Survey and rescue teams need to carry supplies and instruments to places that a vehicle can't reach, with a pilot steering by live picture from the nose. They need a long-range FPV quadcopter. The operator flies its own fleet, keeps its own spares and pays for every repair, so its mechanics must be able to change whatever a rough landing breaks at a field bench. It flies in dry weather, from dust and short, sometimes damp, grass. Pulling the battery plug must isolate everything.

The maker is a small machine shop with an assembly bench. It cuts no carbon-fibre plate and can pay for two small moulds at most. This is a middle-priced machine: cost matters, but not ahead of lifting power.

| Need | Target or limit |
|---|---|
| Yearly volume | 500 |
| Payload, strapped below | 6 kg |
| Mass without battery | 2.0 kg |
| Propeller class | 15 inch |
| Battery (operator's own) | 8S, 29.6 V, 16 Ah, 2.3 kg, up to 200 x 80 x 70 mm, XT90 plug, 25 mm straps |
| Hover power with payload | 2,200 W at most |
| Hover time with payload, a fifth of the charge left | 8 min |
| Full thrust, in bursts | twice the take-off weight |
| Outline, propellers turning | 950 x 950 mm at most |
| Height for the case, antenna and battery off | 100 mm at most |
| Live picture, clear line of sight, 14 dBi ground antenna | 15 km |
| Camera (standard 19 mm type) tilt, set by hand | level to 25° up |
| Push on the battery connector | 80 N |
| Air temperature | up to 40 °C |
| Propeller, rotor or arm change | hand tools only |

**Design reasoning**

**What each rotor must lift**

Aircraft, battery and payload make 2.0 + 2.3 + 6 = 10.3 kg. I add a tenth and design for 11.3 kg, or 27.7 N a rotor in hover. Twice the weight needs 55 N; I take 62 N as each rotor's peak and as the arm's load case.

A 381 mm disc needs 276 W of ideal power at 27.7 N. At 74% propeller efficiency that is 373 W, or 0.67 N m at an estimated 5,300 rpm. Torque follows thrust, so 62 N needs 0.67 x 62 / 27.7 = 1.5 N m at about 7,900 rpm.

**Main choices**

| Choice | Taken | Set aside | Why it loses |
|---|---|---|---|
| Rotor spacing | 470 mm across, 427 fore and aft | 427 square | a centred 200 x 80 battery stands at blade height; its corners clear the tips by 35 mm, against 17 |
| Arm | solid bar, 15 x 8 | tube, 16 x 1 | the tube is lighter and twice as stiff, but needs a root clamp and a motor block at each arm: eight more machined pieces |
| Arm thickness | 8 mm | 6 mm | at 62 N the tip rises about 20 mm instead of 8 |
| Stator | 43 x 20 | 35 x 15 | torque goes with diameter² x length, so it gives half: 0.75 N m peak |
| Standing | on the screw heads under the deck | legs | legs add mass and height; the loaded aircraft stands on its payload |

**Getting 62 N from arm to body**

The arms lie between a 3 mm deck and a 2.5 mm clamp plate. Two M4 screws, 45 and 55 mm from the centre, clamp each one. A 4 mm dowel at 33 mm passes the bending couple into both plates: 62 x 317.6 / 10.75 = 1,830 N. The dowel bears on 1.6 mm of each plate, so 1,830 / (4 x 1.6) = 286 MPa before friction takes its share; the clamp plate's 6061-T6 yields in bearing at about 386.

The arm's weakest section is at the dowel: 62 x 284.6 / ((17.2 − 4) x 8² / 6) = 125 MPa if the plates gave no help, and a little more with the chamfered edges. Aluminium 7075-T6 yields at 503.

Front and rear rotors on one side turn opposite ways, so their reactions push the two arms together or apart. A brace under each pair takes this.

**A motor whose rotor draws out by hand**

| Duty, each motor | Needed | Available |
|---|---|---|
| Hover | 0.67 N m, about 40 A | 0.77 N m, 45 A |
| Burst | 1.5 N m, 88 A | 1.5 N m, 88 A for 2 s |

The bought winding gives 560 rpm/V, hence 0.017 N m/A. It is fast for this propeller, so the controller must limit current. The propeller sits directly on the bell, with no gearing.

Two 688 bearings are pressed into the base, but the 7.99 mm shaft journal slides through them. Thrust runs from propeller nut to shaft, circlip, shim, lower bearing and base. A 21 mm window in the arm leaves the circlip within reach from below.

**Camera, radio and battery inlet**

The camera hangs between two cheeks, and curved slots stop its tilt. A 3 W, 5.8 GHz transmitter sits in the rear bay. Its antenna points aft at 43° above level and passes about 43 mm from the rear blade tips. The tail holder carries antenna, receiver, positioning module and XT90 inlet. The line of an 80 N plug push crosses the rear standoffs 18 mm above the deck, between the two plates, so it doesn't tip the holder.

**Pieces for 500 aircraft a year**

| Pieces | Material | Process and what it asks |
|---|---|---|
| Arms, deck, top plate | aluminium 7075-T6 | milled flat; rounded inside corners. Pockets save about 55 g in the two plates |
| Clamp plate, braces | aluminium 6061-T6 | milled; soft enough for press nuts |
| Camera cheeks | phenolic laminate | routed |
| Motor bases, bell caps | aluminium 7075-T6 | turned, then milled |
| Flux rings | mild steel S235 | turned from tube, coated |
| Shafts | stainless steel 420 | turned, hardened, ground |
| Propellers, two hands | PA6-GF30 | moulded; 2,000 a year earn the two moulds. Draft, and a cored hub |
| Tail holder | PA12 | printed, standoff bores reamed |
| Heat sink | aluminium 6061-T6 | milled |
| Pads | rubber EPDM | die-cut |

Stators, magnets, bearings, camera, radios, connectors and fasteners are bought. The two circuit boards are our own.

**Wires and heat**

Hover draws 2,200 / 29.6 = 74 A through the 90 A inlet and two 8 AWG leads. Three 14 AWG wires run along each arm, with an MR60 connector near the root so that an arm can be unplugged. The 9 V video plug doesn't fit the 5 V sockets.

The speed controller loses an estimated 38 W in a loaded hover. Its upper transistors heat a finned sink; the lower ones heat the clamp plate and arms through gap pads. At an estimated 1.4 K/W the board runs about 55 K above the air.

**Assembly and repair**

Nuts and dowels are pressed first. Arms go between deck and clamp plate, then braces and motors, boards, leads, standoffs, camera, tail and top plate. Propellers go on last, after the motor test.

A propeller needs one 13 mm spanner. A rotor needs circlip pliers. An arm is the slow job: the top plate, the four stack nuts and all eight arm screws come off and the four stack screws are backed out, so that the clamp plate can rise just over 4 mm and free the dowel from both plates. The arm's brace screws come out, its cable tie is cut to part the motor plug, and the motor moves to the new arm on its four screws.

**Check against the brief**

| Target | Verdict |
|---|---|
| 500 a year | suits these processes; not costed |
| 6 kg payload | met on motor torque, 0.67 of 0.77 N m; flight test due |
| 2.0 kg empty | **missed**: about 2.4 kg estimated, leads included. Solid aluminium arms explain less than half of the excess. Take-off is 10.7 kg, inside the 11.3. Tubes would save only 4 x 73 mm² x 234 mm x 0.0028 g/mm³ = 191 g, before their clamps and motor blocks are added. At least 0.2 kg more has to come from elsewhere, first from the four motors, which weigh 1.1 kg together: a lighter one that still gives 1.5 N m has to be worked out. I won't release the aircraft until the buyer accepts 2.4 kg empty or the 0.4 kg comes off; the model still carries that 0.4 kg |
| 15-inch class | met, 381 mm |
| Operator's battery | met: XT90 inlet; strap slots over 45 mm long |
| 2,200 W | to be tested; 1,490 W at the shafts leaves room for 68% electrical efficiency |
| 8 min | to be tested; 474 Wh x 0.8 / 2,200 W = 10.3 min |
| Twice the weight | to be tested; motor torque allows 248 N against 210 N, for 2 s only, but 210 N takes about 193 A even at 68% electrical efficiency, so the 200 A limit on battery current may hold the four together below that. Sag and burst losses have to be worked out; if they need more than 200 A, inlet and limit must grow |
| Outline | met, 851 x 808 mm |
| Height | met, 83 mm at the shaft ends |
| 15 km picture | to be tested; 35 + 2 + 14 − 131 = −80 dBm received |
| Tilt to 25° | met, with 1 mm between lens and top plate; the slots end at 27°, because the lens would touch the plate just short of 30° |
| 80 N plug push | to be tested on the printed holder |
| 40 °C air | to be tested; board at about 95 °C |
| Hand tools | propeller and rotor met; arm met if the spare comes with its dowel pressed in, and still to be timed |
| Plug isolates everything | met: the XT90 inlet is the only supply in flight |
| Dust, damp grass | not shown: motors and boards are open. The boards need a protective coating, which isn't in the model yet, and the motors a run in dust |

Open until release: worn bearings need a press, so the buyer must say if he'll stock whole motors for the field bench. The motor supply has no fuse, so only the plug isolates it; he must also say if he wants one in the battery lead. Bursts reach 200 A through the 90 A inlet and 88 A through the 60 A MR60s; the estimated rises of 15 and 20 K have to be measured. The motors are open to dust. A hard landing that puts 880 N of battery load on one rear pad takes the top plate to an estimated 410 MPa, which needs a drop test.

design.py (build123d, millimetres) builds the pieces and their assembly, and ends with product, the parts list, where each made piece names the folder of its shop programs. Its other words: bodies: what moves as one, the first standing still; joins: how the copies of a body hold; joints: a tree, each at 0 in the pose drawn; holds_by: the pair that keeps a setting, or hand, or load; flexible: thin and springy; stops: copies that meet at the end of a range; cables: drawn only; order: each copy with the way it comes from, and how far; show: about six seconds of the product at work; in_place: wound, tied or threaded where it sits; carries: the load of its use; yearly: how many are made in a year; spec: the ratings, loads, sizes and flows of such a product; drives: what moves each axis; tools: tool points with their payload; balances: it walks, flies, swims or balances. Part 1 of 2:

FILE: design.py
"""15-inch long-range FPV quadcopter. The nose points to -Y, the aircraft's left side to +X."""

import math

from build123d import *


# ---- Layout
MOTOR_X, MOTOR_Y = 235.05, 213.65
ARM_ANGLE = math.degrees(math.atan2(MOTOR_Y, MOTOR_X))
ARM_LENGTH = math.hypot(MOTOR_X, MOTOR_Y)  # from the middle of the aircraft to a motor's axis
# rotor: side (x), end (y), angle of its first blade
ROTORS = {"front left": (1, -1, 92), "front right": (-1, -1, 89), "rear right": (-1, 1, 30), "rear left": (1, 1, 31)}
QUARTERS = [(sx, sy) for sx, sy, _ in ROTORS.values()]

# ---- Standard parts
CLEAR = {2: 2.2, 3: 3.2, 4: 4.3}  # close clearance holes
BUTTON = {3: (5.7, 1.65, 2), 4: (7.6, 2.2, 2.5)}  # ISO 7380: head diameter, head height, key
PRESS_NUT = {3: (6.3, 1.5, 4.2), 4: (7.9, 2, 5.4)}  # self-clinching: diameter, height, the hole that it takes
PRESS_NUT_DEPTH = 0.9
DOWEL_D, DOWEL_L, DOWEL_TIGHT, DOWEL_LOOSE = 4, 12, 3.98, 4.03  # ISO 2338, and its reamed holes in the arm and in the plates

# ---- Plates. A corner is (x, y, radius); a half outline is the +X side, from nose to tail.
ALLOY = "aluminium 7075-T6"  # arms, deck and top plate
CLINCH_ALLOY = "aluminium 6061-T6"  # clamp plate and braces: at HRB 60 it flows into the press nuts
LAMINATE = "phenolic laminate"  # the cheeks, which carry only the camera
DECK_T, ARM_T, TOP_T, BRACE_T, CHEEK_T = 3, 8, 2.5, 2.5, 2.5
CLAMP_T = 2.5
STANDOFF_D, STANDOFF_H = 5, 30
STANDOFF_THREAD, STANDOFF_DRILL = 8, 11  # depths at each end
DECK_Z = BUTTON[4][1]  # the aircraft stands on the heads of its arm screws
ARM_Z = DECK_Z + DECK_T
ARM_TOP = ARM_Z + ARM_T
CLAMP_TOP = ARM_TOP + CLAMP_T
TOP_Z = ARM_Z + STANDOFF_H
TAIL_POST_X, TAIL_POST_Y = 13, 116
STANDOFFS = [(side * x, y) for x, y in ((15, -147.5), (12.5, -52.5), (17, 55), (TAIL_POST_X, TAIL_POST_Y)) for side in (1, -1)]
STACK_PITCH = 30.5  # the standard M3 square of flight stacks and video transmitters
STACK_HOLES = [(sx * STACK_PITCH / 2, sy * STACK_PITCH / 2) for sx, sy in QUARTERS]

DECK_HALF = [(7, -153, 4), (11, -157, 3), (18, -157, 4), (23, -138, 20), (23, -120, 20), (26, -104, 20), (26.5, -66, 12),
             (42, -49, 3), (51.5, -36, 3), (42.5, -21, 8), (42.5, 21, 8), (51.5, 36, 3), (42, 47, 3), (30, 45, 6), (23, 58, 10),
             (21.5, 100, 8), (23.5, 105, 5), (23.5, 112, 5), (18, 122, 4), (9, 122, 3), (5, 118, 3)]
DECK_WINDOW = [(20, -42, 2), (20, -62, 2), (36, -47, 2), (28, -41, 2)]
DECK_SLOT_X, DECK_SLOT_L, DECK_SLOT_W = 36, 34, 4  # for the payload strap
PLATE_FLOOR, POCKET_R = 1, 3.5
# a pocket: x, y, width, length
DECK_POCKETS = [(0, -130.5, 14, 37), (0, -98, 42, 22), (0, -74.5, 46, 19), (0, -52, 15, 20), (0, -34, 34, 10), (0, 39, 36, 20), (0, 62.5, 21, 21),
                (0, 86, 37, 20), (0, 106, 17, 14), (27.5, 0, 8, 18), (-27.5, 0, 8, 18)]
TOP_POCKETS = [(0, -126, 14, 32), (0, -88, 44, 26), (0, -20, 57, 30), (0, 13, 57, 30), (0, 95, 34, 30)]
CENTRE_WINDOW = 23  # through deck and clamp plate, for air
CLAMP_X, CLAMP_Y, CLAMP_LOBE_U, CLAMP_LOBE_W = 27.5, 24, 62.5, 15  # a lobe runs out along each arm
TOP_HALF = [(6, -146, 3), (11.5, -153.5, 3), (17.5, -153.5, 3), (22.5, -136, 10), (22.5, -113, 6), (25.5, -106, 6), (26, -99, 6), (30, -92, 6),
            (30, -81, 4), (41.5, -65, 4), (41.5, -14, 4), (35.5, -6, 3), (35.5, 0, 3), (41.5, 8, 4), (41.5, 58, 4), (20, 83, 4),
            (20, 118.5, 3), (14, 120, 3), (9, 119, 3), (6, 115, 3)]
TOP_SLOTS = [[(32, -72, 1.5), (38.5, -63.5, 2), (38.5, -16, 2), (32, -8, 1.5)],  # for the battery straps
             [(32, 2, 1.5), (38.5, 10, 2), (38.5, 56.5, 2), (32, 64.5, 1.5)]]
ACCESSORY_X, ACCESSORY_Y = 12.5, -106  # two open M3 holes for an action camera

# ---- Arm: u runs from the middle of the aircraft to the motor, w across, toward the horn
ARM_W = 15
ARM_CHAMFER = 0.8
ARM_ROOT = [(10, 6.5, 1.5), (48, 10, 20), (62, ARM_W / 2, 20)]  # one side
ARM_PAD = [(-22, ARM_W / 2, 6), (-10, 18, 5), (27, 19.5, 3), (18.5, 4, 6), (19.5, -9, 6), (11, -17, 6), (-9, -17, 5), (-19, -ARM_W / 2, 6)]  # about the motor's axis
ARM_SCREWS, ARM_DOWEL = (45, 55), 33  # along the arm: two M4 clamp it, and the dowel passes the thrust's couple into both plates
FORK_W = 4.4  # the heel forks round a stack screw
MOTOR_PCD, PAD_WINDOW, PAD_WINDOW_R = 30, 21, 5  # four M4 on a 30 circle, and the window between them
BRACE_X, BRACE_W = 162, 8
BRACE_SCREWS = (206, 218)  # along the arm
BRACE_FOOT = 6  # from these screws to the edge

# ---- Rubber pads on the top plate
PAD_T = 3
BATTERY_PAD_L, BATTERY_PAD_W, BATTERY_PAD_R = 64, 25, 2
BATTERY_PAD_Y = (-19, 13)
EDGE_PAD_HALF = [(9.5, 17.5, 3), (4.5, 24.5, 2), (0, 23.5, 2), (0, 12.5, 2), (4.5, 8, 2)]  # from its middle to one end
EDGE_PAD_X, EDGE_PAD_Y = 22, (-61, 52)

# ---- Camera and its cheeks
CAMERA_W = 19  # the standard micro camera, with M2 side holes
CAMERA_Y, CAMERA_Z = -139, 22  # its pivot
CAMERA_FRONT, CAMERA_BACK, LENS_D, LENS_L = 5, 9, 16, 10
CAMERA_TILT, CAMERA_TILT_MAX = 15, 27  # as set, and at the end of the slot
SPRING_WASHER_D, SPRING_WASHER_T = 4.4, 0.5  # DIN 127 M2
LOCK_RADIUS = 6  # from the pivot to the locking screw
CHEEK_X = (CAMERA_W + CHEEK_T) / 2
CHEEK_NIP = 0.04  # each shoulder stands so far beyond the standoffs, so that the plates clamp the cheek
CHEEK_NOSE = [(-152, STANDOFF_H + CHEEK_NIP, 2), (-156, 22, 12), (-156, 8, 12), (-153, -CHEEK_NIP, 2)]  # y, height above the deck
CHEEK_BACK = [(-109, -CHEEK_NIP, 1), (-113, STANDOFF_H / 2, 20), (-109, STANDOFF_H + CHEEK_NIP, 1)]
CHEEK_WINDOW_Y, CHEEK_WINDOW_L, CHEEK_WINDOW_H = -122, 10, 16
TAB_Y, TAB_L, TAB_H, TAB_PLAY, TAB_RELIEF, SLOT_RELIEF = (-132.5, -117.5), 5, 2.4, 0.1, 1, 0.85

# ---- Motor 4320; heights are taken from the arm's top face
BELL_D, BELL_Z, RIM_Z, SEAT_Z, SEAT_D = 50, 5.5, 36.5, 45, 17
STATOR_D, STATOR_H, STATOR_TEETH = 43, 20, 12
STATOR_Z, STATOR_BORE, STATOR_YOKE, TOOTH_W, TOOTH_TIP, SLOT_MOUTH = 11, 20, 24.5, 3.2, 1, 2.2
COIL_OVERHANG, COIL_BUILD = 3.2, 1.5
MAGNETS, MAGNET_T, MAGNET_ARC, AIR_GAP = 14, 1.2, 20, 0.3
RING_ID = STATOR_D + 2 * (AIR_GAP + MAGNET_T)
RING_TOP = 34
SKIRT_ID = 48.4  # below the magnets the ring is bored out, and leads them in
SKIRT_TOP = STATOR_Z - (SKIRT_ID - RING_ID) / 2
BEARING_BORE, BEARING_D, BEARING_W, BEARING_INNER = 8, 16, 5, 10.6  # 688ZZ
BEARING_SEAT, JOURNAL_D = BEARING_D - 0.01, BEARING_BORE - 0.01  # N7 in the base; the journal is ground to g5, and slides through both bearings
BASE_D, BASE_T, BASE_NOTCH_R, BASE_NOTCH_AT = 39, 4.5, 9, 21
TUBE_SHOULDER_D, TUBE_TOP, TUBE_BORE, GLUE_PLAY = 22, 33, 14, 0.04
BEARING_Z = (3, TUBE_TOP - BEARING_W)
CAP_SPIGOT_Z, CAP_INSIDE_D, CAP_INSIDE_Z, CAP_HUB_Z, CAP_BORE = STATOR_Z + STATOR_H, 44, 35, 38, 9
FINGER_H, FINGER_PLAY = 3, 0.15  # fingers on the cap's spigot stand between the magnets; the play in degrees a side
CAP_RIM_W, CAP_CROWN_Z = 1.5, 42
SPOKES, SPOKE_W, VENT_R0, VENT_R1, VENT_CORNER = 10, 1.8, 10.5, 21.7, 1.6
SERRATION = 0.3  # grooves that grip the propeller's hub
PRESS_FIT, EDGE_BREAK = 0.04, 0.3
SHAFT_D, SHAFT_TOP, THREAD_Z, THREAD_PITCH = 8, 70, 53, 1.25  # M8
SHAFT_END, COLLAR_D, SHAFT_CHAMFER, CENTRE_D = 0.6, 10.4, 0.8, 3
SHAFT_BORE, SHAFT_BORE_TOP = 5, 42  # hollow from below, up to the stud
SHIM_T, CLIP_T, CLIP_GROOVE_D, CLIP_GROOVE_W = 0.5, 0.8, 7.6, 0.9  # DIN 471 8 x 0.8; the shim is chosen to take up the end play
CLIP_Z = BEARING_Z[0] - SHIM_T - CLIP_T

# ---- Propeller 15 x 8, three blades
PROP_D, BLADES, HUB_D, HUB_H, HUB_BORE, HUB_DRAFT = 381, 3, 22, 10, 8.1, 0.6
HUB_POCKETS, POCKET_D, POCKET_PCD, POCKET_DEPTH = 9, 3, 15, 7.5
TIP_R, BLADE_EDGE, CAMBER = 8.5, 0.8, 0.035
# radius, trailing edge, leading edge, height of the chord's middle, rise from trailing to leading edge, thickness
BLADE_ROWS = [(6, -8.3, 8.3, 4.6, 5, 4), (16, -8.5, 9.5, 5.2, 7.5, 4.1), (28, -9.5, 12, 6, 10.5, 4.1), (40, -11.5, 14.5, 6.7, 13.5, 3.9),
              (55, -13.5, 16.5, 7.3, 15, 3.7), (70, -14.5, 17.5, 7.9, 14.5, 3.4), (85, -14, 17.5, 8.5, 12.5, 3.1), (100, -13, 17, 9.1, 10, 2.8),
              (120, -10.8, 15.5, 9.9, 7.2, 2.5), (140, -9, 13.3, 10.6, 5.2, 2.2), (160, -7.3, 10.8, 11.2, 3.7, 1.8), (176, -6.2, 8.7, 11.6, 2.8, 1.5),
              (192, -5.2, 6.4, 12, 2, 1.3)]
CHORD_STEPS = (0, 0.15, 0.3, 0.45, 0.6, 0.75, 0.87, 0.95, 1)

# ---- Motor leads on the arms
LEAD_D, LEAD_PITCH = 3.5, 3.8  # 14 AWG silicone wire
MR60_U, MR60_W, MR60_H, MR60_L, MR60_BODY_L = 88, 20, 9, 17.5, 8  # a mated pair, placed at its joint
MR60_BODY_W, MR60_BODY_H, MR60_NOSE_L, MR60_WIRE_DEPTH = 18.5, 8, 6, 6
TIE_U, TIE_W, TIE_T = 90, 2.5, 1
SLEEVE_U, SLEEVE_L, SLEEVE_WALL = 108, 90, 0.4
BOOT_U, BOOT_L = 275, 20
BOOT_Z = LEAD_D / 2 + SLEEVE_WALL  # the leads' height above the arm where they enter the motor
LEAD_OUT_R = 19.5  # where they meet the winding

# ---- Board stack
BOARD_T, BOARD_CORNER, GROMMET_HOLE, GROMMET_D, GROMMET_LIP, SPACER_H = 1.6, 3, 4, 6, 1.5, 3
ESC_W, ESC_L, FC_W, FC_L = 64, 88, 44, 44
TONGUE_W, TONGUE_Y = 46, 30  # the speed controller's ends are narrower; its capacitors hang under them, between the arms
ESC_Z = CLAMP_TOP + PRESS_NUT[3][1] + GROMMET_LIP
ESC_TOP = ESC_Z + BOARD_T
FC_Z = ESC_TOP + 2 * GROMMET_LIP + SPACER_H
FC_TOP = FC_Z + BOARD_T
PHASE_X, PHASE_Y, PHASE_HOLE = 29, (3.5, 10.5, 17.5), 2.8
BATTERY_X, BATTERY_Y, BATTERY_HOLE, BATTERY_LEAD_D, BATTERY_RUN_X = 5.5, 25.5, 5, 6.5, 10  # 8 AWG
FET_X, SINK_GAP, THERMAL_PAD_T, THERMAL_PAD_W = 22.5, 1.5, 0.75, 6  # the transistors, 1 high, squeeze the pads to 0.5
GAP_PAD_T = 2.5  # under the lower transistors, which squeeze these to 2 on the clamp plate
SINK_W, SINK_L, SINK_T, SINK_EAR, SINK_OPENING = 52, 42, 2.5, 3.5, 7.5
SINK_HOLES = [(sx * 22.5, sy * 25) for sx, sy in QUARTERS]
SINK_GROOVES, GROOVE_W, GROOVE_PITCH, GROOVE_DEPTH = 9, 3, 4.2, 1.5  # they run fore and aft, with the air
SINK_Z = ESC_TOP + SINK_GAP
SOCKET_DEPTH, SOCKET_H, PLUG_OUT, SOCKET_INSET = 4.3, 2.9, 2, 0.8  # JST SH, 1 mm pitch
# socket: ways, x, the edge that it faces (-1 front, 1 rear)
FC_SOCKETS = {"harness": (8, 4.5, -1), "camera": (4, -6.5, -1), "receiver": (4, -8, 1), "video": (4, 0, 1), "position": (4, 8, 1)}
ESC_SOCKET = (8, 4.5, -1)
VIDEO_PITCH, VIDEO_W, VIDEO_DEPTH, VIDEO_H, VIDEO_PLUG_OUT = 0.8, 5.4, 2.8, 1.75, 1.3  # Hirose DF52 for the video socket, which takes none of the 5 V plugs
VTX_Y, VTX_W, VTX_H = 86, 36, 11

# ---- Tail holder. Its origin is on the deck between the rear standoffs; on its sloping back, s runs up the slope and n outward.
TAIL_W, TAIL_WALL, TAIL_SLEEVE_D, TAIL_PLAY = 40, 3, 9, 0.3
GRIP_D, GRIP_L = 4.93, 3  # a reamed band at each end of a sleeve grips the standoff
ANTENNA_ANGLE, ANTENNA_Y, ANTENNA_Z = 43, 30, 15  # above level; its foot
SLOPE_TOP, SLOPE_FOOT = 23.5, -6
TAIL_FRONT, TAIL_EAR_Y, TAIL_EAR_R = 4.5, 41.5, 4.5
INLET_S, INLET_N, INLET_BOX_W, INLET_BOX_H, INLET_BOX_BACK = 23, 9, 30, 15, -6.5
INLET_FLUTES, FLUTE_PITCH, FLUTE_W, FLUTE_DEPTH = 5, 5, 1.6, 0.8
XT90_W, XT90_H, XT90_PINS, XT90_DEPTH, XT90_CUP = 22, 11, 11, 14, 5  # XT90 panel inlet
XT90_SCREWS, XT90_EAR_R, XT90_FLANGE_T, XT90_MOUTH, INLET_EAR_T, INLET_PILOT = 34, 4.5, 3, 4.5, 7, 2.4
SMA_D, SMA_HOLE, SMA_HEX, SMA_NUT_T, SMA_OUT, SMA_TAIL = 6.35, 6.6, 8, 1.8, 8, 8  # SMA bulkhead, 1/4-36
ANTENNA_L, ANTENNA_STEM_D, ANTENNA_HEAD_D, ANTENNA_HEAD_L = 173, 2.8, 14, 12
DIPOLE_Y, DIPOLE_Z, DIPOLE_L, DIPOLE_D, DIPOLE_BOSS_D = 29, 4, 60, 1.4, 4
DIPOLE_HOLE, DIPOLE_THROAT = 3.8, 3.2  # its soft boss snaps in from below, feed and all
GPS_W, GPS_L, GPS_T, GPS_X, GPS_Y, GPS_WALL = 12, 17, 5, 8.3, 40.5, 1.2  # level in a tray between the ears, aft of the inlet
RECEIVER_L, RECEIVER_W, RECEIVER_T, RECEIVER_Y, RECEIVER_Z = 17, 11, 3, 16.5, 8.5

UP = (Align.CENTER, Align.CENTER, Align.MIN)
DOWN = (Align.CENTER, Align.CENTER, Align.MAX)
SLOPE = Plane((0, ANTENNA_Y, ANTENNA_Z), x_dir=(-1, 0, 0), z_dir=(0, math.cos(math.radians(ANTENNA_ANGLE)), math.sin(math.radians(ANTENNA_ANGLE))))


def rounded(corners):
    """A polygon of (x, y, radius) corners, as a sketch."""
    turn = sum(a[0] * b[1] - a[1] * b[0] for a, b in zip(corners, corners[1:] + corners[:1]))
    with BuildSketch() as shape:
        Polygon(*[corner[:2] for corner in corners[::1 if turn > 0 else -1]], align=None)
        for x, y, radius in corners:
            if radius:
                fillet(shape.vertices().sort_by_distance((x, y, 0))[0], radius)
    return shape.sketch


def flipped(corners, sx=-1, sy=1):
    return [(sx * x, sy * y, radius) for x, y, radius in reversed(corners)]


def turned(profile):
    """A solid of revolution about Z from (radius, z) points."""
    with BuildPart() as solid:
        with BuildSketch(Plane.XZ):
            add(rounded([(r, z, 0) for r, z in profile]))
        revolve(axis=Axis.Z)
    return solid.part


def on_arm(u, w, sx=1, sy=1):
    """The x, y of a point on the arm in that quarter."""
    c, s = MOTOR_X / ARM_LENGTH, MOTOR_Y / ARM_LENGTH
    return sx * (u * c - w * s), sy * (u * s + w * c)


ARM_HOLES = [on_arm(u, 0, *quarter) for quarter in QUARTERS for u in ARM_SCREWS]
DOWELS = [on_arm(ARM_DOWEL, 0, *quarter) for quarter in QUARTERS]
BRACE_HOLES = [on_arm(u, 0, *quarter) for quarter in QUARTERS for u in BRACE_SCREWS]
VTX_HOLES = [(x, VTX_Y + y) for x, y in STACK_HOLES]
TAB_SLOTS = [(side * CHEEK_X, y) for side in (1, -1) for y in TAB_Y]
MOTOR_HOLES = [(sx * MOTOR_PCD / math.sqrt(8), sy * MOTOR_PCD / math.sqrt(8)) for sx, sy in QUARTERS]


# ---------------------------------------------------------------- Frame
def tab_slot():
    """Its corners are relieved sideways, so that the tab bears on both ends."""
    width, length = CHEEK_T + TAB_PLAY, TAB_L + TAB_PLAY
    with BuildSketch() as slot:
        Rectangle(width, length)
        with GridLocations(0, length - 2 * SLOT_RELIEF, 1, 2):
            SlotCenterToCenter(width, 2 * SLOT_RELIEF)
    return slot.sketch


def pockets(rows):
    with BuildSketch() as shapes:
        for x, y, width, length in rows:
            with Locations((x, y)):
                RectangleRounded(width, length, POCKET_R)
    return shapes.sketch


def make_deck():
    """Lies upside down."""
    with BuildPart() as deck:
        with BuildSketch():
            add(rounded(DECK_HALF + flipped(DECK_HALF)))
            add([rounded(DECK_WINDOW), rounded(flipped(DECK_WINDOW))], mode=Mode.SUBTRACT)
            RectangleRounded(CENTRE_WINDOW, CENTRE_WINDOW, POCKET_R, mode=Mode.SUBTRACT)
            with Locations((DECK_SLOT_X, 0), (-DECK_SLOT_X, 0)):
                SlotOverall(DECK_SLOT_L, DECK_SLOT_W, rotation=90, mode=Mode.SUBTRACT)
            with Locations(*TAB_SLOTS):
                add(tab_slot(), mode=Mode.SUBTRACT)
        extrude(amount=DECK_T)
        with BuildSketch(Plane.XY.offset(PLATE_FLOOR)):
            add(pockets(DECK_POCKETS))
        extrude(amount=DECK_T, mode=Mode.SUBTRACT)
        with Locations(*STANDOFFS, *STACK_HOLES, *VTX_HOLES):
            Hole(CLEAR[3] / 2)
        with Locations(*ARM_HOLES):
            Hole(CLEAR[4] / 2)
        with Locations(*DOWELS):
            Hole(DOWEL_LOOSE / 2)
    return deck.part


def make_clamp_plate():
    """It also spreads the speed controller's heat into the arms."""
    w = CLAMP_LOBE_W / 2
    at_side, at_end = (CLAMP_X - on_arm(0, -w)[0]) * ARM_LENGTH / MOTOR_X, (CLAMP_Y - on_arm(0, w)[1]) * ARM_LENGTH / MOTOR_Y
    lobe = [(*on_arm(u, side * w), 6) for u, side in ((at_side, -1), (CLAMP_LOBE_U, -1), (CLAMP_LOBE_U, 1), (at_end, 1))]
    half = flipped(lobe, 1, -1) + lobe
    with BuildPart() as plate:
        with BuildSketch():
            add(rounded(half + flipped(half)))
            RectangleRounded(CENTRE_WINDOW, CENTRE_WINDOW, POCKET_R, mode=Mode.SUBTRACT)
        extrude(amount=CLAMP_T)
        with Locations(*STACK_HOLES):
            Hole(PRESS_NUT[3][2] / 2)
        with Locations(*ARM_HOLES):
            Hole(PRESS_NUT[4][2] / 2)
        with Locations(*DOWELS):
            Hole(DOWEL_LOOSE / 2)
    return plate.part


def make_top_plate():
    """Lies upside down."""
    with BuildPart() as plate:
        with BuildSketch():
            add(rounded(TOP_HALF + flipped(TOP_HALF)))
            for slot in TOP_SLOTS:
                add([rounded(slot), rounded(flipped(slot))], mode=Mode.SUBTRACT)
            with Locations(*TAB_SLOTS):
                add(tab_slot(), mode=Mode.SUBTRACT)
        extrude(amount=TOP_T)
        with BuildSketch(Plane.XY.offset(PLATE_FLOOR)):
            add(pockets(TOP_POCKETS))
        extrude(amount=TOP_T, mode=Mode.SUBTRACT)
        with Locations(*STANDOFFS, (ACCESSORY_X, ACCESSORY_Y), (-ACCESSORY_X, ACCESSORY_Y)):
            Hole(CLEAR[3] / 2)
    return plate.part


def make_arm_ccw():
    """A solid bar; lies upside down. It carries an anticlockwise rotor; the two hands let all the horns point fore and aft."""
    stack_screw, heel = Vector(STACK_PITCH / 2, STACK_PITCH / 2).rotate(Axis.Z, -ARM_ANGLE), ARM_ROOT[0][0]
    fork = [(heel, stack_screw.Y - FORK_W / 2, 1), (stack_screw.X + FORK_W / 2, stack_screw.Y - FORK_W / 2, 2.1)]
    fork += [(u, w + FORK_W, radius) for u, w, radius in reversed(fork)]
    with BuildPart() as arm:
        with BuildSketch():
            add(rounded(ARM_ROOT + [(ARM_LENGTH + u, w, radius) for u, w, radius in ARM_PAD] + flipped(ARM_ROOT, 1, -1) + fork))
        extrude(amount=ARM_T)
        chamfer(arm.faces().filter_by(Axis.Z).edges(), ARM_CHAMFER)
        with BuildSketch(), Locations((ARM_LENGTH, 0)):
            RectangleRounded(PAD_WINDOW, PAD_WINDOW, PAD_WINDOW_R, rotation=45)
        extrude(amount=ARM_T, mode=Mode.SUBTRACT)
        with Locations((ARM_DOWEL, 0)):
            Hole(DOWEL_TIGHT / 2)
        with Locations(*[(u, 0) for u in ARM_SCREWS]):
            Hole(CLEAR[4] / 2)
        with Locations(*[(u, 0) for u in BRACE_SCREWS]):
            Hole(CLEAR[3] / 2)
        with Locations((ARM_LENGTH, 0)), Locations(*MOTOR_HOLES):
            Hole(CLEAR[4] / 2)
    return arm.part


def make_arm_cw():
    with BuildPart() as arm:
        add(make_arm_ccw())
        mirror(about=Plane.XZ, mode=Mode.REPLACE)
    return arm.part


def make_brace():
    def foot(u, w, radius):
        x, y = on_arm(u, w)
        return x - BRACE_X, y, radius

    def where_bar_meets_foot(x):
        return (BRACE_X + x - on_arm(0, -BRACE_FOOT)[0]) * ARM_LENGTH / MOTOR_X

    heel, toe = BRACE_SCREWS[0] - BRACE_FOOT, BRACE_SCREWS[1] + BRACE_FOOT
    end = [foot(where_bar_meets_foot(BRACE_W / 2), -BRACE_FOOT, 3), foot(toe, -BRACE_FOOT, 3), foot(toe, BRACE_FOOT, 5),
           foot(heel, BRACE_FOOT, 5), foot(heel, -BRACE_FOOT, 3), foot(where_bar_meets_foot(-BRACE_W / 2), -BRACE_FOOT, 2)]
    with BuildPart() as brace:
        with BuildSketch():
            add(rounded(end + flipped(end, 1, -1)))
        extrude(amount=BRACE_T)
        with Locations(*[(x - BRACE_X, y) for x, y in BRACE_HOLES if x > 0]):
            Hole(PRESS_NUT[3][2] / 2)
    return brace.part


def make_camera_cheek():
    """Lies flat: X runs aft from the camera's pivot, Y up from the deck."""
    pivot = (0, CAMERA_Z - ARM_Z)
    slot_arc = CAMERA_TILT_MAX - math.degrees((CLEAR[2] - 2) / LOCK_RADIUS)  # the M2 screw meets its ends at 0 and at full tilt
    with BuildPart() as cheek:
        with BuildSketch():
            add(rounded([(y - CAMERA_Y, z, radius) for y, z, radius in CHEEK_NOSE + CHEEK_BACK]))
            with Locations(*[(y - CAMERA_Y, STANDOFF_H / 2) for y in TAB_Y]):
                RectangleRounded(TAB_L, STANDOFF_H + 2 * TAB_H, 0.6)
                with GridLocations(TAB_L + 2 * TAB_RELIEF, STANDOFF_H + 2 * CHEEK_NIP, 2, 2):
                    Circle(TAB_RELIEF, mode=Mode.SUBTRACT)  # lets the shoulders seat
            with Locations((CHEEK_WINDOW_Y - CAMERA_Y, STANDOFF_H / 2)):
                RectangleRounded(CHEEK_WINDOW_L, CHEEK_WINDOW_H, 3, mode=Mode.SUBTRACT)
            with BuildLine(mode=Mode.PRIVATE):
                track = CenterArc(pivot, LOCK_RADIUS, -(CAMERA_TILT_MAX + slot_arc) / 2, slot_arc)
            SlotArc(track, CLEAR[2], mode=Mode.SUBTRACT)
        extrude(amount=CHEEK_T)
        with Locations(pivot):
            Hole(CLEAR[2] / 2)
    return cheek.part


def make_standoff():
    with BuildPart() as standoff:
        Cylinder(STANDOFF_D / 2, STANDOFF_H, align=UP)
        chamfer(standoff.edges().filter_by(GeomType.CIRCLE), EDGE_BREAK)
        for end in (Plane.XY, Plane((0, 0, STANDOFF_H), z_dir=(0, 0, -1))):
            with Locations(end):
                Cylinder(1.5, STANDOFF_THREAD, align=UP, mode=Mode.SUBTRACT)  # M3
                Cylinder(1.25, STANDOFF_DRILL, align=UP, mode=Mode.SUBTRACT)
    return standoff.part


EDGE_PAD = EDGE_PAD_HALF + flipped(EDGE_PAD_HALF, 1, -1)


def make_battery_pad():
    with BuildPart() as pad:
        with BuildSketch():
            RectangleRounded(BATTERY_PAD_L, BATTERY_PAD_W, BATTERY_PAD_R)
        extrude(amount=PAD_T)
    return pad.part


def make_edge_pad():
    with BuildPart() as pad:
        with BuildSketch():
            add(rounded(EDGE_PAD))
        extrude(amount=PAD_T)
    return pad.part


def inlet_flange():
    with BuildSketch() as flange:
        Rectangle(XT90_W - 4, INLET_BOX_H)
        with GridLocations(XT90_SCREWS, 0, 2, 1):
            Circle(XT90_EAR_R)
        rise = XT90_EAR_R * 0.9
        for side in (1, -1):
            x0, x1 = side * (XT90_W / 2 - 2), side * (XT90_SCREWS / 2 + XT90_EAR_R * 0.4)
            add(rounded([(x0, -INLET_BOX_H / 2, 0), (x1, -rise, 0), (x1, rise, 0), (x0, INLET_BOX_H / 2, 0)]))
    return flange.sketch


def make_tail_holder():
    def on_slope(s, n=0):
        point = SLOPE.from_local_coords((0, s, n))
        return point.Y, point.Z

    inside, height = TAIL_W - 2 * TAIL_WALL, STANDOFF_H
    with BuildPart() as holder:
        with BuildSketch(Plane.YZ.offset(inside / 2), Plane.YZ.offset(-TAIL_W / 2)):  # the side walls, with their accessory ears
            add(rounded([(TAIL_FRONT, 0, 0), (TAIL_EAR_Y, 0, 0), (TAIL_EAR_Y, 2 * TAIL_EAR_R, 0), (*on_slope(SLOPE_FOOT), 0), (*on_slope(SLOPE_TOP), 0), (TAIL_FRONT, height, 0)]))
            with Locations((TAIL_EAR_Y, TAIL_EAR_R)):
                Circle(TAIL_EAR_R)
                Circle(CLEAR[3] / 2, mode=Mode.SUBTRACT)
            with Locations((DIPOLE_Y, DIPOLE_Z)):
                Circle(DIPOLE_HOLE / 2, mode=Mode.SUBTRACT)
            throat = [(DIPOLE_THROAT / 2, DIPOLE_Z, 0), (DIPOLE_THROAT / 2, DIPOLE_Z / 2, 0), (DIPOLE_BOSS_D / 2 + TAIL_PLAY, 0, 0)]
            with Locations((DIPOLE_Y, 0)):
                add(rounded(throat + flipped(throat)), mode=Mode.SUBTRACT)
        extrude(amount=TAIL_WALL)
        with BuildSketch():  # sleeves for the standoffs, tied to the walls
            for side in (1, -1):
                with Locations((side * TAIL_POST_X, 0)):
                    Circle(TAIL_SLEEVE_D / 2)
                add(rounded([(side * x, y, 0) for x, y in ((TAIL_POST_X, 0), (inside / 2, 0), (TAIL_W / 2, TAIL_FRONT), (TAIL_W / 2, TAIL_FRONT + 2), (inside / 2, TAIL_FRONT + 2), (TAIL_POST_X, 3))]))
        extrude(amount=height)
        grip, free = GRIP_D / 2, STANDOFF_D / 2 + TAIL_PLAY
        end = [(0, 0), (free, 0), (grip, 2 * TAIL_PLAY), (grip, GRIP_L), (free, GRIP_L + 2 * TAIL_PLAY)]
        with GridLocations(2 * TAIL_POST_X, 0, 2, 1):
            add(turned(end + [(r, height - z) for r, z in reversed(end)]), mode=Mode.SUBTRACT)
        with Locations(SLOPE):
            with Locations((0, (SLOPE_TOP + SLOPE_FOOT) / 2)):
                Box(TAIL_W, SLOPE_TOP - SLOPE_FOOT, TAIL_WALL, align=DOWN)  # the sloping back
            with Locations((0, SLOPE_TOP - INLET_BOX_H / 4)):
                Box(TAIL_W, INLET_BOX_H / 2, -INLET_BOX_BACK, align=DOWN)  # shoulders beside the inlet's box
            with Locations((0, INLET_S, INLET_N)):
                Box(INLET_BOX_W, INLET_BOX_H, INLET_N - INLET_BOX_BACK, align=DOWN)
            Cylinder(SMA_HOLE / 2, 2 * TAIL_WALL, mode=Mode.SUBTRACT)
        with Locations((GPS_X, GPS_Y, 2 * TAIL_EAR_R)):  # the positioning module's tray
            Box(GPS_L + TAIL_PLAY + 2 * GPS_WALL, GPS_W + TAIL_PLAY + 2 * GPS_WALL, GPS_T + GPS_WALL, align=DOWN)
            Box(GPS_L + TAIL_PLAY, GPS_W + TAIL_PLAY, GPS_T, align=DOWN, mode=Mode.SUBTRACT)
            with Locations((0, -GPS_W / 2, -2)):
                Box(5, 4 * GPS_WALL, GPS_T - 2, align=DOWN, mode=Mode.SUBTRACT)  # for its lead
        with BuildSketch(SLOPE.offset(INLET_N)):
            with Locations((0, INLET_S)):
                add(inlet_flange())
        extrude(amount=-INLET_EAR_T)
        with BuildSketch(SLOPE.offset(INLET_N)):
            with Locations((0, INLET_S)):
                RectangleRounded(XT90_W + TAIL_PLAY, XT90_H + TAIL_PLAY, 2)
        extrude(amount=INLET_BOX_BACK - INLET_N, mode=Mode.SUBTRACT)
        with Locations(SLOPE):
            with Locations((0, INLET_S, INLET_N)), GridLocations(XT90_SCREWS, 0, 2, 1):
                Cylinder(INLET_PILOT / 2, INLET_EAR_T + 1, align=DOWN, mode=Mode.SUBTRACT)
            with Locations((0, INLET_S + INLET_BOX_H / 2, INLET_N - 1)), GridLocations(FLUTE_PITCH, 0, INLET_FLUTES, 1):
                Box(FLUTE_W, 2 * FLUTE_DEPTH, INLET_N - INLET_BOX_BACK, align=DOWN, mode=Mode.SUBTRACT)
    return holder.part


# ---------------------------------------------------------------- Motor
def make_motor_base():
    tube, seat, c = (STATOR_BORE - GLUE_PLAY) / 2, BEARING_SEAT / 2, EDGE_BREAK
    lower, upper = BEARING_Z[0] + BEARING_W, BEARING_Z[1]
    with BuildPart() as base:
        add(turned([(seat + c, 0), (BASE_D / 2 - c, 0), (BASE_D / 2, c), (BASE_D / 2, BASE_T - c), (BASE_D / 2 - c, BASE_T), (TUBE_SHOULDER_D / 2, BASE_T),
                    (TUBE_SHOULDER_D / 2, STATOR_Z), (tube, STATOR_Z), (tube, TUBE_TOP - c), (tube - c, TUBE_TOP), (seat + c, TUBE_TOP), (seat, TUBE_TOP - c),
                    (seat, upper), (TUBE_BORE / 2, upper), (TUBE_BORE / 2, lower), (seat, lower), (seat, c)]))
        with PolarLocations(BASE_NOTCH_AT, 4):
            Cylinder(BASE_NOTCH_R, BASE_T, align=UP, mode=Mode.SUBTRACT)  # leaves four feet, and a way out for the leads
        with Locations(*MOTOR_HOLES):
            Cylinder(2, BASE_T, align=UP, mode=Mode.SUBTRACT)  # M4
    return base.part


def vent():
    """The opening between two spokes."""
    half = math.pi / SPOKES
    apex = SPOKE_W / 2 / math.sin(half)
    with BuildSketch() as opening:
        Polygon((apex, 0), (apex + BELL_D, -BELL_D * math.tan(half)), (apex + BELL_D, BELL_D * math.tan(half)), align=None)
        Circle(VENT_R1, mode=Mode.INTERSECT)
        Circle(VENT_R0, mode=Mode.SUBTRACT)
        fillet(opening.vertices(), VENT_CORNER)
    return opening.sketch


def make_bell_cap():
    bore, spigot, rim, c = CAP_BORE / 2, (RING_ID - GLUE_PLAY) / 2, BELL_D / 2, EDGE_BREAK
    tips = CAP_SPIGOT_Z - FINGER_H
    with BuildPart() as cap:
        add(turned([(bore, CAP_HUB_Z + c), (bore + c, CAP_HUB_Z), (SEAT_D / 2, CAP_HUB_Z), (CAP_INSIDE_D / 2, CAP_INSIDE_Z), (CAP_INSIDE_D / 2, tips),
                    (spigot - c, tips), (spigot, tips + c), (spigot, RING_TOP), (rim, RING_TOP), (rim, RIM_Z - c), (rim - c, RIM_Z),
                    (rim - CAP_RIM_W, RIM_Z), (SEAT_D / 2, CAP_CROWN_Z), (SEAT_D / 2, SEAT_Z - c), (SEAT_D / 2 - c, SEAT_Z), (bore, SEAT_Z)]))
        with BuildSketch():
            with PolarLocations(0, SPOKES):
                add(vent())
        extrude(amount=SEAT_Z, mode=Mode.SUBTRACT)
        with BuildSketch(Plane.XY.offset(CAP_SPIGOT_Z)):  # a seat for each magnet, which leaves the fingers
            with PolarLocations(0, MAGNETS, MAGNET_ARC / 2):
                flank = Vector(BELL_D, 0).rotate(Axis.Z, MAGNET_ARC / 2 + FINGER_PLAY)
                Polygon((flank.X / 4, -flank.Y / 4), (flank.X, -flank.Y), (flank.X, flank.Y), (flank.X / 4, flank.Y / 4), align=None)
        extrude(amount=-FINGER_H, mode=Mode.SUBTRACT)
        with Locations((0, 0, SEAT_Z)), PolarLocations((SEAT_D + CAP_BORE) / 4, SPOKES):
            Box(SEAT_D / 2 - 3, SERRATION * math.sqrt(2), SERRATION * math.sqrt(2), rotation=(45, 0, 0), mode=Mode.SUBTRACT)
    return cap.part


def make_flux_ring():
    bore, rim, c = RING_ID / 2, BELL_D / 2, EDGE_BREAK
    with BuildPart() as ring:
        add(turned([(SKIRT_ID / 2, BELL_Z), (rim - c, BELL_Z), (rim, BELL_Z + c), (rim, RING_TOP), (bore + c, RING_TOP), (bore, RING_TOP - c),
                    (bore, STATOR_Z), (SKIRT_ID / 2, SKIRT_TOP)]))
    return ring.part


def make_shaft():
    r, stud, seat, c = JOURNAL_D / 2, SHAFT_D / 2, (CAP_BORE + PRESS_FIT) / 2, EDGE_BREAK
    groove_top, point = CLIP_Z + CLIP_T, SHAFT_BORE / 2 / math.tan(math.radians(59))
    with BuildPart() as shaft:
        add(turned([(0, SHAFT_BORE_TOP + point), (SHAFT_BORE / 2, SHAFT_BORE_TOP), (SHAFT_BORE / 2, SHAFT_END),
                    (r - c, SHAFT_END), (r, SHAFT_END + c), (r, groove_top - CLIP_GROOVE_W), (CLIP_GROOVE_D / 2, groove_top - CLIP_GROOVE_W),
                    (CLIP_GROOVE_D / 2, groove_top), (r, groove_top), (r, TUBE_TOP), (COLLAR_D / 2, TUBE_TOP), (COLLAR_D / 2, CAP_HUB_Z), (seat, CAP_HUB_Z),
                    (seat, SEAT_Z - 3 * c), (seat - c, SEAT_Z - c), (stud, SEAT_Z - c), (stud, SHAFT_TOP - SHAFT_CHAMFER), (stud - SHAFT_CHAMFER, SHAFT_TOP),
                    (CENTRE_D / 2, SHAFT_TOP), (0, SHAFT_TOP - CENTRE_D / 2 * math.sqrt(3))]))
    return shaft.part


def make_stator_core():
    with BuildPart() as core:
        with BuildSketch(Plane.XY.offset(STATOR_Z)):
            Circle(STATOR_D / 2)
            Circle(STATOR_D / 2 - TOOTH_TIP, mode=Mode.SUBTRACT)
            with PolarLocations(STATOR_D / 2, STATOR_TEETH, 180 / STATOR_TEETH):
                Rectangle(4 * TOOTH_TIP, SLOT_MOUTH, mode=Mode.SUBTRACT)
            with PolarLocations((STATOR_D + STATOR_BORE - TOOTH_TIP) / 4, STATOR_TEETH):
                Rectangle((STATOR_D - STATOR_BORE - TOOTH_TIP) / 2, TOOTH_W)
            Circle(STATOR_YOKE / 2)
            Circle(STATOR_BORE / 2, mode=Mode.SUBTRACT)
        extrude(amount=STATOR_H)
    return core.part


def make_winding():
    """Twelve coils, the ring of their interconnections underneath, and the sleeved lead-out toward -X."""
    inner, outer = STATOR_YOKE / 2 + 0.3, STATOR_D / 2 - TOOTH_TIP - 0.7
    with BuildPart(mode=Mode.PRIVATE) as coil:
        for r, build in ((inner, COIL_BUILD), (outer, 2 * COIL_BUILD)):
            with BuildSketch(Plane.YZ.offset(r)), Locations((0, STATOR_Z + STATOR_H / 2)):
                RectangleRounded(TOOTH_W + 2 * build, STATOR_H + 2 * COIL_OVERHANG, build + 1)
        loft()
        with Locations((0, 0, STATOR_Z)):
            Box(STATOR_D, TOOTH_W, STATOR_H, align=UP, mode=Mode.SUBTRACT)
    with BuildPart() as winding:
        with Locations((0, 0, STATOR_Z - COIL_OVERHANG + 0.5)):
            Cylinder(outer - 2, 2, align=DOWN)
            Cylinder(inner + 1, 2, align=DOWN, mode=Mode.SUBTRACT)
        with PolarLocations(0, STATOR_TEETH):
            add(coil.part)
        with Locations((2.5 - LEAD_OUT_R, 0, 0.3)):
            Box(5, 3 * LEAD_PITCH, STATOR_Z - COIL_OVERHANG - 1, align=UP)
    return winding.part


def make_magnet():
    with BuildPart() as magnet:
        with BuildSketch(Plane.XZ):
            with Locations((RING_ID / 2 - MAGNET_T / 2, STATOR_Z + STATOR_H / 2)):
                Rectangle(MAGNET_T - GLUE_PLAY, STATOR_H)
        revolve(axis=Axis.Z, revolution_arc=MAGNET_ARC)
    return magnet.part


def ring(bore, outside, height):
    with BuildPart() as sleeve:
        Cylinder(outside / 2, height, align=UP)
        Cylinder(bore / 2, height, align=UP, mode=Mode.SUBTRACT)
    return sleeve.part


def make_bearing_inner():
    return ring(BEARING_BORE, BEARING_INNER, BEARING_W)


def make_bearing_outer():
    with BuildPart() as outer:
        add(ring(BEARING_INNER + 0.2, BEARING_D, BEARING_W))
        with Locations((0, 0, 0), (0, 0, BEARING_W)):
            Cylinder(BEARING_D / 2 - 1.2, 0.6, mode=Mode.SUBTRACT)  # the shields lie below the faces
    return outer.part


def make_shim():
    return ring(SHAFT_D + 0.1, BEARING_INNER, SHIM_T)


def make_circlip():
    inner, lug, width, gap = CLIP_GROOVE_D / 2, 3.2, 1.5, 1.8
    with BuildPart() as clip:
        with BuildSketch():
            with Locations((0, 0.2 * width)):
                Circle(inner + 0.8 * width)
            Rectangle(gap + 4.8, inner + lug, align=(Align.CENTER, Align.MAX))
            Circle(inner + lug, mode=Mode.INTERSECT)
            Circle(inner, mode=Mode.SUBTRACT)
            Rectangle(gap, 2 * (inner + lug), align=(Align.CENTER, Align.MAX), mode=Mode.SUBTRACT)
            with Locations((-2.1, -5.4), (2.1, -5.4)):
                Circle(0.6, mode=Mode.SUBTRACT)
        extrude(amount=CLIP_T)
    return clip.part


# ---------------------------------------------------------------- Propeller
def blade_line(row, side):
    """Points from the trailing to the leading edge of one section: its back (1), camber line (0) or face (-1)."""
    r, trailing, leading, z, rise, thickness = row
    chord = leading - trailing
    return [(r, trailing + chord * t,
             z + rise * (t - 0.5) + CAMBER * chord * 4 * t * (1 - t) + side * (BLADE_EDGE + (thickness - BLADE_EDGE) * 3 * t ** 1.1 * (1 - t) ** 0.6) / 2)
            for t in CHORD_STEPS]


def blade():
    sections = []
    for row in BLADE_ROWS:
        back, face = blade_line(row, 1), blade_line(row, -1)
        sections.append(Face(Wire([Edge.make_spline(back, parameters=CHORD_STEPS), Edge.make_line(back[-1], face[-1]),
                                   Edge.make_spline(face, parameters=CHORD_STEPS), Edge.make_line(face[0], back[0])])))
    with BuildPart() as solid:
        loft(sections)
        with BuildSketch(Plane.XY.offset(-HUB_H)):  # rounds the tip
            Rectangle(PROP_D / 2 - TIP_R, 2 * HUB_D, align=(Align.MIN, Align.CENTER))
            with Locations((PROP_D / 2 - TIP_R, 0)):
                Circle(TIP_R)
        extrude(amount=4 * HUB_H, mode=Mode.INTERSECT)
    return solid.part


def make_propeller_ccw():
    draft = math.tan(math.radians(HUB_DRAFT))
    with BuildPart() as propeller:
        Cone(HUB_D / 2, HUB_D / 2 - HUB_H * draft, HUB_H, align=UP)
        with PolarLocations(0, BLADES):
            add(blade())
        with PolarLocations(POCKET_PCD / 2, HUB_POCKETS):  # core out the hub from below
            Cone(POCKET_D / 2, POCKET_D / 2 - 2 * POCKET_DEPTH * draft, POCKET_DEPTH, align=UP, mode=Mode.SUBTRACT)
        Hole(HUB_BORE / 2)
    return propeller.part


def make_propeller_cw():
    with BuildPart() as propeller:
        add(make_propeller_ccw())
        mirror(about=Plane.XZ, mode=Mode.REPLACE)
    return propeller.part


# ---------------------------------------------------------------- Boards
def make_speed_controller():
    end = [(ESC_W / 2, TONGUE_Y, BOARD_CORNER), (TONGUE_W / 2, TONGUE_Y, BOARD_CORNER), (TONGUE_W / 2, ESC_L / 2, BOARD_CORNER)]
    half = flipped(end, 1, -1) + end
    with BuildPart() as board:
        with BuildSketch():
            add(rounded(half + flipped(half)))
        extrude(amount=BOARD_T)
        with Locations(*STACK_HOLES):
            Hole(GROMMET_HOLE / 2)
        with Locations(*SINK_HOLES):
            Hole(CLEAR[2] / 2)
        with Locations(*[(sx * PHASE_X, sy * y) for sx, sy in QUARTERS for y in PHASE_Y]):
            Hole(PHASE_HOLE / 2)
        with Locations((BATTERY_X, BATTERY_Y), (-BATTERY_X, BATTERY_Y)):
            Hole(BATTERY_HOLE / 2)
    return board.part


def make_flight_controller():
    with BuildPart() as board:
        with BuildSketch():
            RectangleRounded(FC_W, FC_L, BOARD_CORNER)
        extrude(amount=BOARD_T)
        with Locations(*STACK_HOLES):
            Hole(GROMMET_HOLE / 2)
    return board.part


def make_heat_sink():
    ear_x, ear_y = SINK_W / 2 - 2 * SINK_EAR, abs(SINK_HOLES[0][1]) + SINK_EAR
    half = [(ear_x, -SINK_L / 2, 2), (ear_x, -ear_y, 3), (SINK_W / 2, -ear_y, 3), (SINK_W / 2, ear_y, 3), (ear_x, ear_y, 3), (ear_x, SINK_L / 2, 2)]
    with BuildPart() as sink:
        with BuildSketch():
            add(rounded(half + flipped(half)))
        extrude(amount=SINK_T)
        with Locations((0, 0, SINK_T)), GridLocations(GROOVE_PITCH, 0, SINK_GROOVES, 1):
            Box(GROOVE_W, 2 * ear_y, GROOVE_DEPTH, align=DOWN, mode=Mode.SUBTRACT)
        with Locations(*STACK_HOLES):
            Hole(SINK_OPENING / 2)
        with Locations(*SINK_HOLES):
            Hole(1)  # M2
    return sink.part


def make_thermal_pad():
    with BuildPart() as pad:
        Box(THERMAL_PAD_W, SINK_L - 1, THERMAL_PAD_T, align=UP)
    return pad.part


def make_gap_pad():
    with BuildPart() as pad:
        Box(THERMAL_PAD_W, SINK_L - 1, GAP_PAD_T, align=UP)
    return pad.part


def make_sink_spacer():
    return ring(CLEAR[2], 4, SINK_GAP)


def make_stack_spacer():
    return ring(CLEAR[3], GROMMET_D, SPACER_H)


def make_grommet():
    with BuildPart() as grommet:
        add(ring(3.05, GROMMET_D, BOARD_T + 2 * GROMMET_LIP))
        with Locations((0, 0, GROMMET_LIP)):
            add(ring(GROMMET_HOLE, GROMMET_D, BOARD_T), mode=Mode.SUBTRACT)
    return grommet.part


def socket(ways):
    """JST SH side-entry header; its mouth is at y = 0 and faces -Y."""
    with BuildPart() as housing:
        Box(ways + 2, SOCKET_DEPTH, SOCKET_H, align=(Align.CENTER, Align.MIN, Align.MIN))
        with Locations((0, 0, 0.6)):
            Box(ways + 0.8, 3, 1.9, align=(Align.CENTER, Align.MIN, Align.MIN), mode=Mode.SUBTRACT)
        with Locations((0, 0, 0.6)):
            Box(ways + 1.4, 3, 0.6, align=(Align.CENTER, Align.MIN, Align.MIN), mode=Mode.SUBTRACT)  # keyways
    return housing.part


def plug(ways):
    with BuildPart() as housing:
        with Locations((0, 0, 0.6)):
            Box(ways + 0.8, 3, 1.9, align=(Align.CENTER, Align.MIN, Align.MIN))
            Box(ways + 1.4, 3, 0.6, align=(Align.CENTER, Align.MIN, Align.MIN))
        with Locations((0, 0, 0.2)):
            Box(ways + 2, PLUG_OUT, SOCKET_H - 0.2, align=(Align.CENTER, Align.MAX, Align.MIN))
    return housing.part


def make_socket_8():
    return socket(8)


def make_socket_4():
    return socket(4)


def make_plug_8():
    return plug(8)


def make_plug_4():
    return plug(4)

def make_video_plug():
    with BuildPart() as housing:
        with Locations((0, 0, 0.3)):
            Box(VIDEO_W - 1.6, 2, VIDEO_H - 0.6, align=(Align.CENTER, Align.MIN, Align.MIN))
            Box(VIDEO_W - 1, 2, 0.5, align=(Align.CENTER, Align.MIN, Align.MIN))  # keys
            Box(VIDEO_W, VIDEO_PLUG_OUT, VIDEO_H - 0.3, align=(Align.CENTER, Align.MAX, Align.MIN))
    return housing.part


def make_video_socket():
    """Its mouth is at y = 0 and faces -Y."""
    with BuildPart() as housing:
        Box(VIDEO_W, VIDEO_DEPTH, VIDEO_H, align=(Align.CENTER, Align.MIN, Align.MIN))
        add(make_video_plug(), mode=Mode.SUBTRACT)
    return housing.part


# ---------------------------------------------------------------- Bought units
def make_camera():
    """About its pivot, looking along -Y."""
    with BuildPart() as camera:
        with BuildSketch(Plane.XZ.offset(CAMERA_FRONT)):
            RectangleRounded(CAMERA_W, CAMERA_W, 2)
        extrude(amount=-CAMERA_FRONT - CAMERA_BACK)
        with Locations(Plane.XZ.offset(CAMERA_FRONT)):
            add(turned([(0, 0), (6, 0), (6, 3), (LENS_D / 2, 4), (LENS_D / 2, LENS_L - 0.8), (LENS_D / 2 - 0.8, LENS_L), (5, LENS_L), (4.5, LENS_L - 1), (0, LENS_L - 1)]))
        with Locations(*[(side * CAMERA_W / 2, y, 0) for side in (1, -1) for y in (0, LOCK_RADIUS)]):
            Cylinder(1, 7, rotation=(0, 90, 0), mode=Mode.SUBTRACT)  # M2, 3.5 deep
    return camera.part


def make_lens():
    with BuildPart() as lens:
        with Locations(Plane.XZ.offset(CAMERA_FRONT + LENS_L - 1)):
            add(turned([(0, 0), (4.4, 0), (3.4, 0.5), (1.8, 0.85), (0, 0.95)]))
    return lens.part


def make_video_transmitter():
    with BuildPart() as case:
        with BuildSketch():
            RectangleRounded(VTX_W, VTX_W, 2.5)
        extrude(amount=VTX_H)
        with Locations((0, 4, VTX_H)), GridLocations(3, 0, 8, 1):
            Box(1.8, VTX_W - 8, 3, align=DOWN, mode=Mode.SUBTRACT)  # cooling fins
        with Locations(*STACK_HOLES):
            Cylinder(1.5, 7, align=UP, mode=Mode.SUBTRACT)  # M3
        with Locations((0, VTX_W / 2, VTX_H / 2)):
            Cylinder(2, 4, rotation=(90, 0, 0))  # MMCX output
    return case.part


def make_receiver():
    with BuildPart() as receiver:
        Box(RECEIVER_T, RECEIVER_L, RECEIVER_W)
        fillet(receiver.edges().filter_by(Axis.Y), 0.8)
    return receiver.part


def make_positioning_module():
    with BuildPart() as module:
        Box(GPS_L, GPS_W, GPS_T - 2, align=UP)
        Box(GPS_W - 0.5, GPS_W - 0.5, GPS_T, align=UP)  # ceramic patch
    return module.part


def make_dipole():
    with BuildPart() as dipole:
        Cylinder(DIPOLE_BOSS_D / 2, TAIL_W, rotation=(0, 90, 0))
        Cylinder(DIPOLE_D / 2, DIPOLE_L, rotation=(0, 90, 0))
    return dipole.part


def hexagon(flats, height, bore=0):
    with BuildPart() as nut:
        with BuildSketch():
            RegularPolygon(flats / 2, 6, major_radius=False, rotation=30)
            if bore:
                Circle(bore / 2, mode=Mode.SUBTRACT)
        extrude(amount=height)
    return nut.part


def make_sma_bulkhead():
    with BuildPart() as jack:
        with Locations((0, 0, -TAIL_WALL)):
            Cylinder(SMA_D / 2, TAIL_WALL + SMA_OUT, align=UP)
            Cylinder(1.5, SMA_TAIL, align=DOWN)
        with Locations((0, 0, -TAIL_WALL - 2)):
            add(hexagon(SMA_HEX, 2))
    return jack.part


def make_sma_nut():
    return hexagon(SMA_HEX, SMA_NUT_T, SMA_D)


def make_video_antenna():
    neck, stem, head = ANTENNA_L - ANTENNA_HEAD_L, ANTENNA_STEM_D / 2, ANTENNA_HEAD_D / 2
    with BuildPart() as antenna:
        with Locations((0, 0, SMA_OUT - 5)):
            add(hexagon(SMA_HEX, 8))
            Cylinder(SMA_D / 2, 5, align=UP, mode=Mode.SUBTRACT)
        add(turned([(0, SMA_OUT + 3), (2.6, SMA_OUT + 3), (2.2, 24), (stem, 32), (stem, neck - 5), (2.6, neck - 1), (head - 1, neck), (head, neck + 1),
                    (head - 0.5, ANTENNA_L - 1), (head - 1.5, ANTENNA_L), (0, ANTENNA_L)]))
    return antenna.part


def make_battery_inlet():
    """The flange's back lies on z = 0."""
    top = XT90_FLANGE_T + XT90_MOUTH
    with BuildPart() as inlet:
        with BuildSketch():
            add(inlet_flange())
            with GridLocations(XT90_SCREWS, 0, 2, 1):
                Circle(CLEAR[3] / 2, mode=Mode.SUBTRACT)
        extrude(amount=XT90_FLANGE_T)
        with BuildSketch(Plane.XY.offset(-XT90_DEPTH)):
            RectangleRounded(XT90_W, XT90_H, 2)
        extrude(amount=XT90_DEPTH + top)
        with BuildSketch(Plane.XY.offset(top)):  # the keyed mouth
            x, y = XT90_W / 2 - 1.2, XT90_H / 2 - 1.2
            add(rounded([(-x, -y, 1), (x - 3, -y, 0), (x, 3 - y, 0), (x, y - 3, 0), (x - 3, y, 0), (-x, y, 1)]))
        extrude(amount=-13, mode=Mode.SUBTRACT)
        with Locations((0, 0, -XT90_DEPTH - XT90_CUP)), GridLocations(XT90_PINS, 0, 2, 1):
            Cylinder(3, XT90_CUP, align=UP)
            Cylinder(2.25, XT90_CUP + XT90_DEPTH + top - 2, align=UP)
    return inlet.part


def mr60_half(way):
    """One half of a pair, with its sheath; it lies on z = 0 and reaches from the joint along X that way."""
    with BuildPart() as half:
        with BuildSketch(Plane.YZ), Locations((0, MR60_H / 2)):
            RectangleRounded(MR60_BODY_W, MR60_BODY_H, 2.5)
        extrude(amount=way * MR60_BODY_L)
        with BuildSketch(Plane.YZ.offset(way * MR60_BODY_L)), Locations((0, MR60_H / 2)):
            RectangleRounded(MR60_W, MR60_H, 3)
        extrude(amount=way * (MR60_L - MR60_BODY_L))
        with BuildSketch(Plane.YZ.offset(way * MR60_L)), Locations((0, MR60_H / 2)):
            SlotOverall(3 * LEAD_PITCH + 0.4, LEAD_PITCH + 0.4)
        extrude(amount=-way * MR60_WIRE_DEPTH, mode=Mode.SUBTRACT)
        with Locations(*[(way * x, 0, (MR60_H + MR60_BODY_H) / 2) for x in (4.5, 6.5)]):
            Box(0.8, MR60_BODY_W - 5, 0.8, mode=Mode.SUBTRACT)  # finger grip
        with BuildSketch(Plane.YZ), Locations((0, MR60_H / 2)):
            add(rounded([(-8, -2.7, 0.5), (8, -2.7, 2.5), (8, 2.7, 2.5), (-8, 2.7, 0.5)]))  # keyed nose, or its room
        extrude(amount=MR60_NOSE_L, mode=Mode.ADD if way < 0 else Mode.SUBTRACT)
        with BuildSketch(Plane.YZ), Locations((0, MR60_H / 2)), GridLocations(5, 0, 3, 1):
            Circle(1.75)  # the three contacts
        extrude(amount=MR60_NOSE_L, mode=Mode.SUBTRACT if way < 0 else Mode.ADD)
    return half.part


def make_motor_socket():
    return mr60_half(-1)


def make_motor_plug():
    return mr60_half(1)


def make_cable_tie():
    """Drawn round the arm and the connector on it; the origin is on the arm's top."""
    top, x, t = (MR60_H + MR60_BODY_H) / 2, MR60_BODY_W / 2, TIE_T
    with BuildPart() as tie:
        with BuildSketch(Plane.YZ):
            outside = [(ARM_W / 2 + t, -ARM_T - t, t), (x + t, 1, 0), (x + t, top + t, 2.5 + t)]
            inside = [(ARM_W / 2, -ARM_T, 0), (x, 1, 0), (x, top, 2.5)]
            add(rounded(outside + flipped(outside)))
            add(rounded(inside + flipped(inside)), mode=Mode.SUBTRACT)
        extrude(amount=TIE_W / 2, both=True)
        with Locations((0, x - 1, top + 0.2)):
            Box(4.7, 5, 3.6, align=UP)  # head
        with Locations((0, x, top + 3)):
            Box(TIE_W, t, 3, rotation=(-35, 0, 0), align=UP)  # the stub of the tail
    return tie.part


def shrink_sleeve(length):
    """As shrunk onto the three leads."""
    with BuildPart() as sleeve:
        with BuildSketch(Plane.YZ):
            SlotCenterToCenter(2 * LEAD_PITCH, LEAD_D + 2 * SLEEVE_WALL)
            SlotCenterToCenter(2 * LEAD_PITCH, LEAD_D, mode=Mode.SUBTRACT)
        extrude(amount=length)
    return sleeve.part


def make_lead_sleeve():
    return shrink_sleeve(SLEEVE_L)


def make_lead_boot():
    return shrink_sleeve(BOOT_L)


# ---------------------------------------------------------------- Fasteners
def screw(d, length, head, key):
    """head: (radius, z) points from the bearing face to the top."""
    top = head[-1][1]
    with BuildPart() as bolt:
        add(turned([(0, -length), (0.38 * d, -length), (d / 2, 0.12 * d - length), (d / 2, 0), *head, (0, top)]))
        with Locations((0, 0, 0.35 * top)):
            add(hexagon(key, top), mode=Mode.SUBTRACT)
    return bolt.part


def button_screw(d, length):
    head_d, head_h, key = BUTTON[d]
    r = head_d / 2
    return screw(d, length, [(r, 0), (r, 0.15 * head_h), (0.91 * r, 0.4 * head_h), (0.7 * r, 0.76 * head_h), (0.44 * r, head_h)], key)


def make_deck_screw():
    return button_screw(3, 8)


def make_brace_screw():
    return button_screw(3, 12)


def make_arm_screw():
    return button_screw(4, 16)


def make_stack_screw():
    return button_screw(3, 32)


def make_motor_screw():
    return button_screw(4, 12)


def make_small_screw():
    return screw(2, 6, [(1.9, 0), (1.9, 1.8), (1.75, 2)], 1.5)


def make_spring_washer():
    """Drawn pressed flat."""
    with BuildPart() as washer:
        add(ring(2.1, SPRING_WASHER_D, SPRING_WASHER_T))
        Box(SPRING_WASHER_D, 0.3, SPRING_WASHER_T, align=(Align.MIN, Align.CENTER, Align.MIN), mode=Mode.SUBTRACT)
    return washer.part


def make_inlet_screw():
    with BuildPart() as bolt:
        add(turned([(0, -9.5), (0.3, -9.5), (1.45, -7.2), (1.45, 0), (2.75, 0), (2.75, 1.4), (1.8, 2.4), (0, 2.4)]))
        with Locations((0, 0, 2.4)), PolarLocations(0, 2, angular_range=180):
            Box(2.8, 0.6, 1.4, align=DOWN, mode=Mode.SUBTRACT)
    return bolt.part


def make_dowel():
    with BuildPart() as pin:
        Cylinder(DOWEL_D / 2, DOWEL_L, align=UP)
        chamfer(pin.edges().filter_by(GeomType.CIRCLE), DOWEL_D / 10)
    return pin.part


def clinch_nut(d):
    outside, height, shank = PRESS_NUT[d]
    with BuildPart() as nut:
        Cylinder(outside / 2, height, align=UP)
        Cylinder(shank / 2, PRESS_NUT_DEPTH, align=DOWN)
        Hole(d / 2)
    return nut.part


def make_press_nut():
    return clinch_nut(3)


def make_arm_nut():
    return clinch_nut(4)


def make_stack_nut():
    with BuildPart() as nut:
        add(hexagon(5.5, 2.4))
        add(turned([(0, 2.4), (2.6, 2.4), (2.6, 3.6), (2.2, 4), (0, 4)]))  # the collar with its nylon ring
        Hole(1.5)
    return nut.part
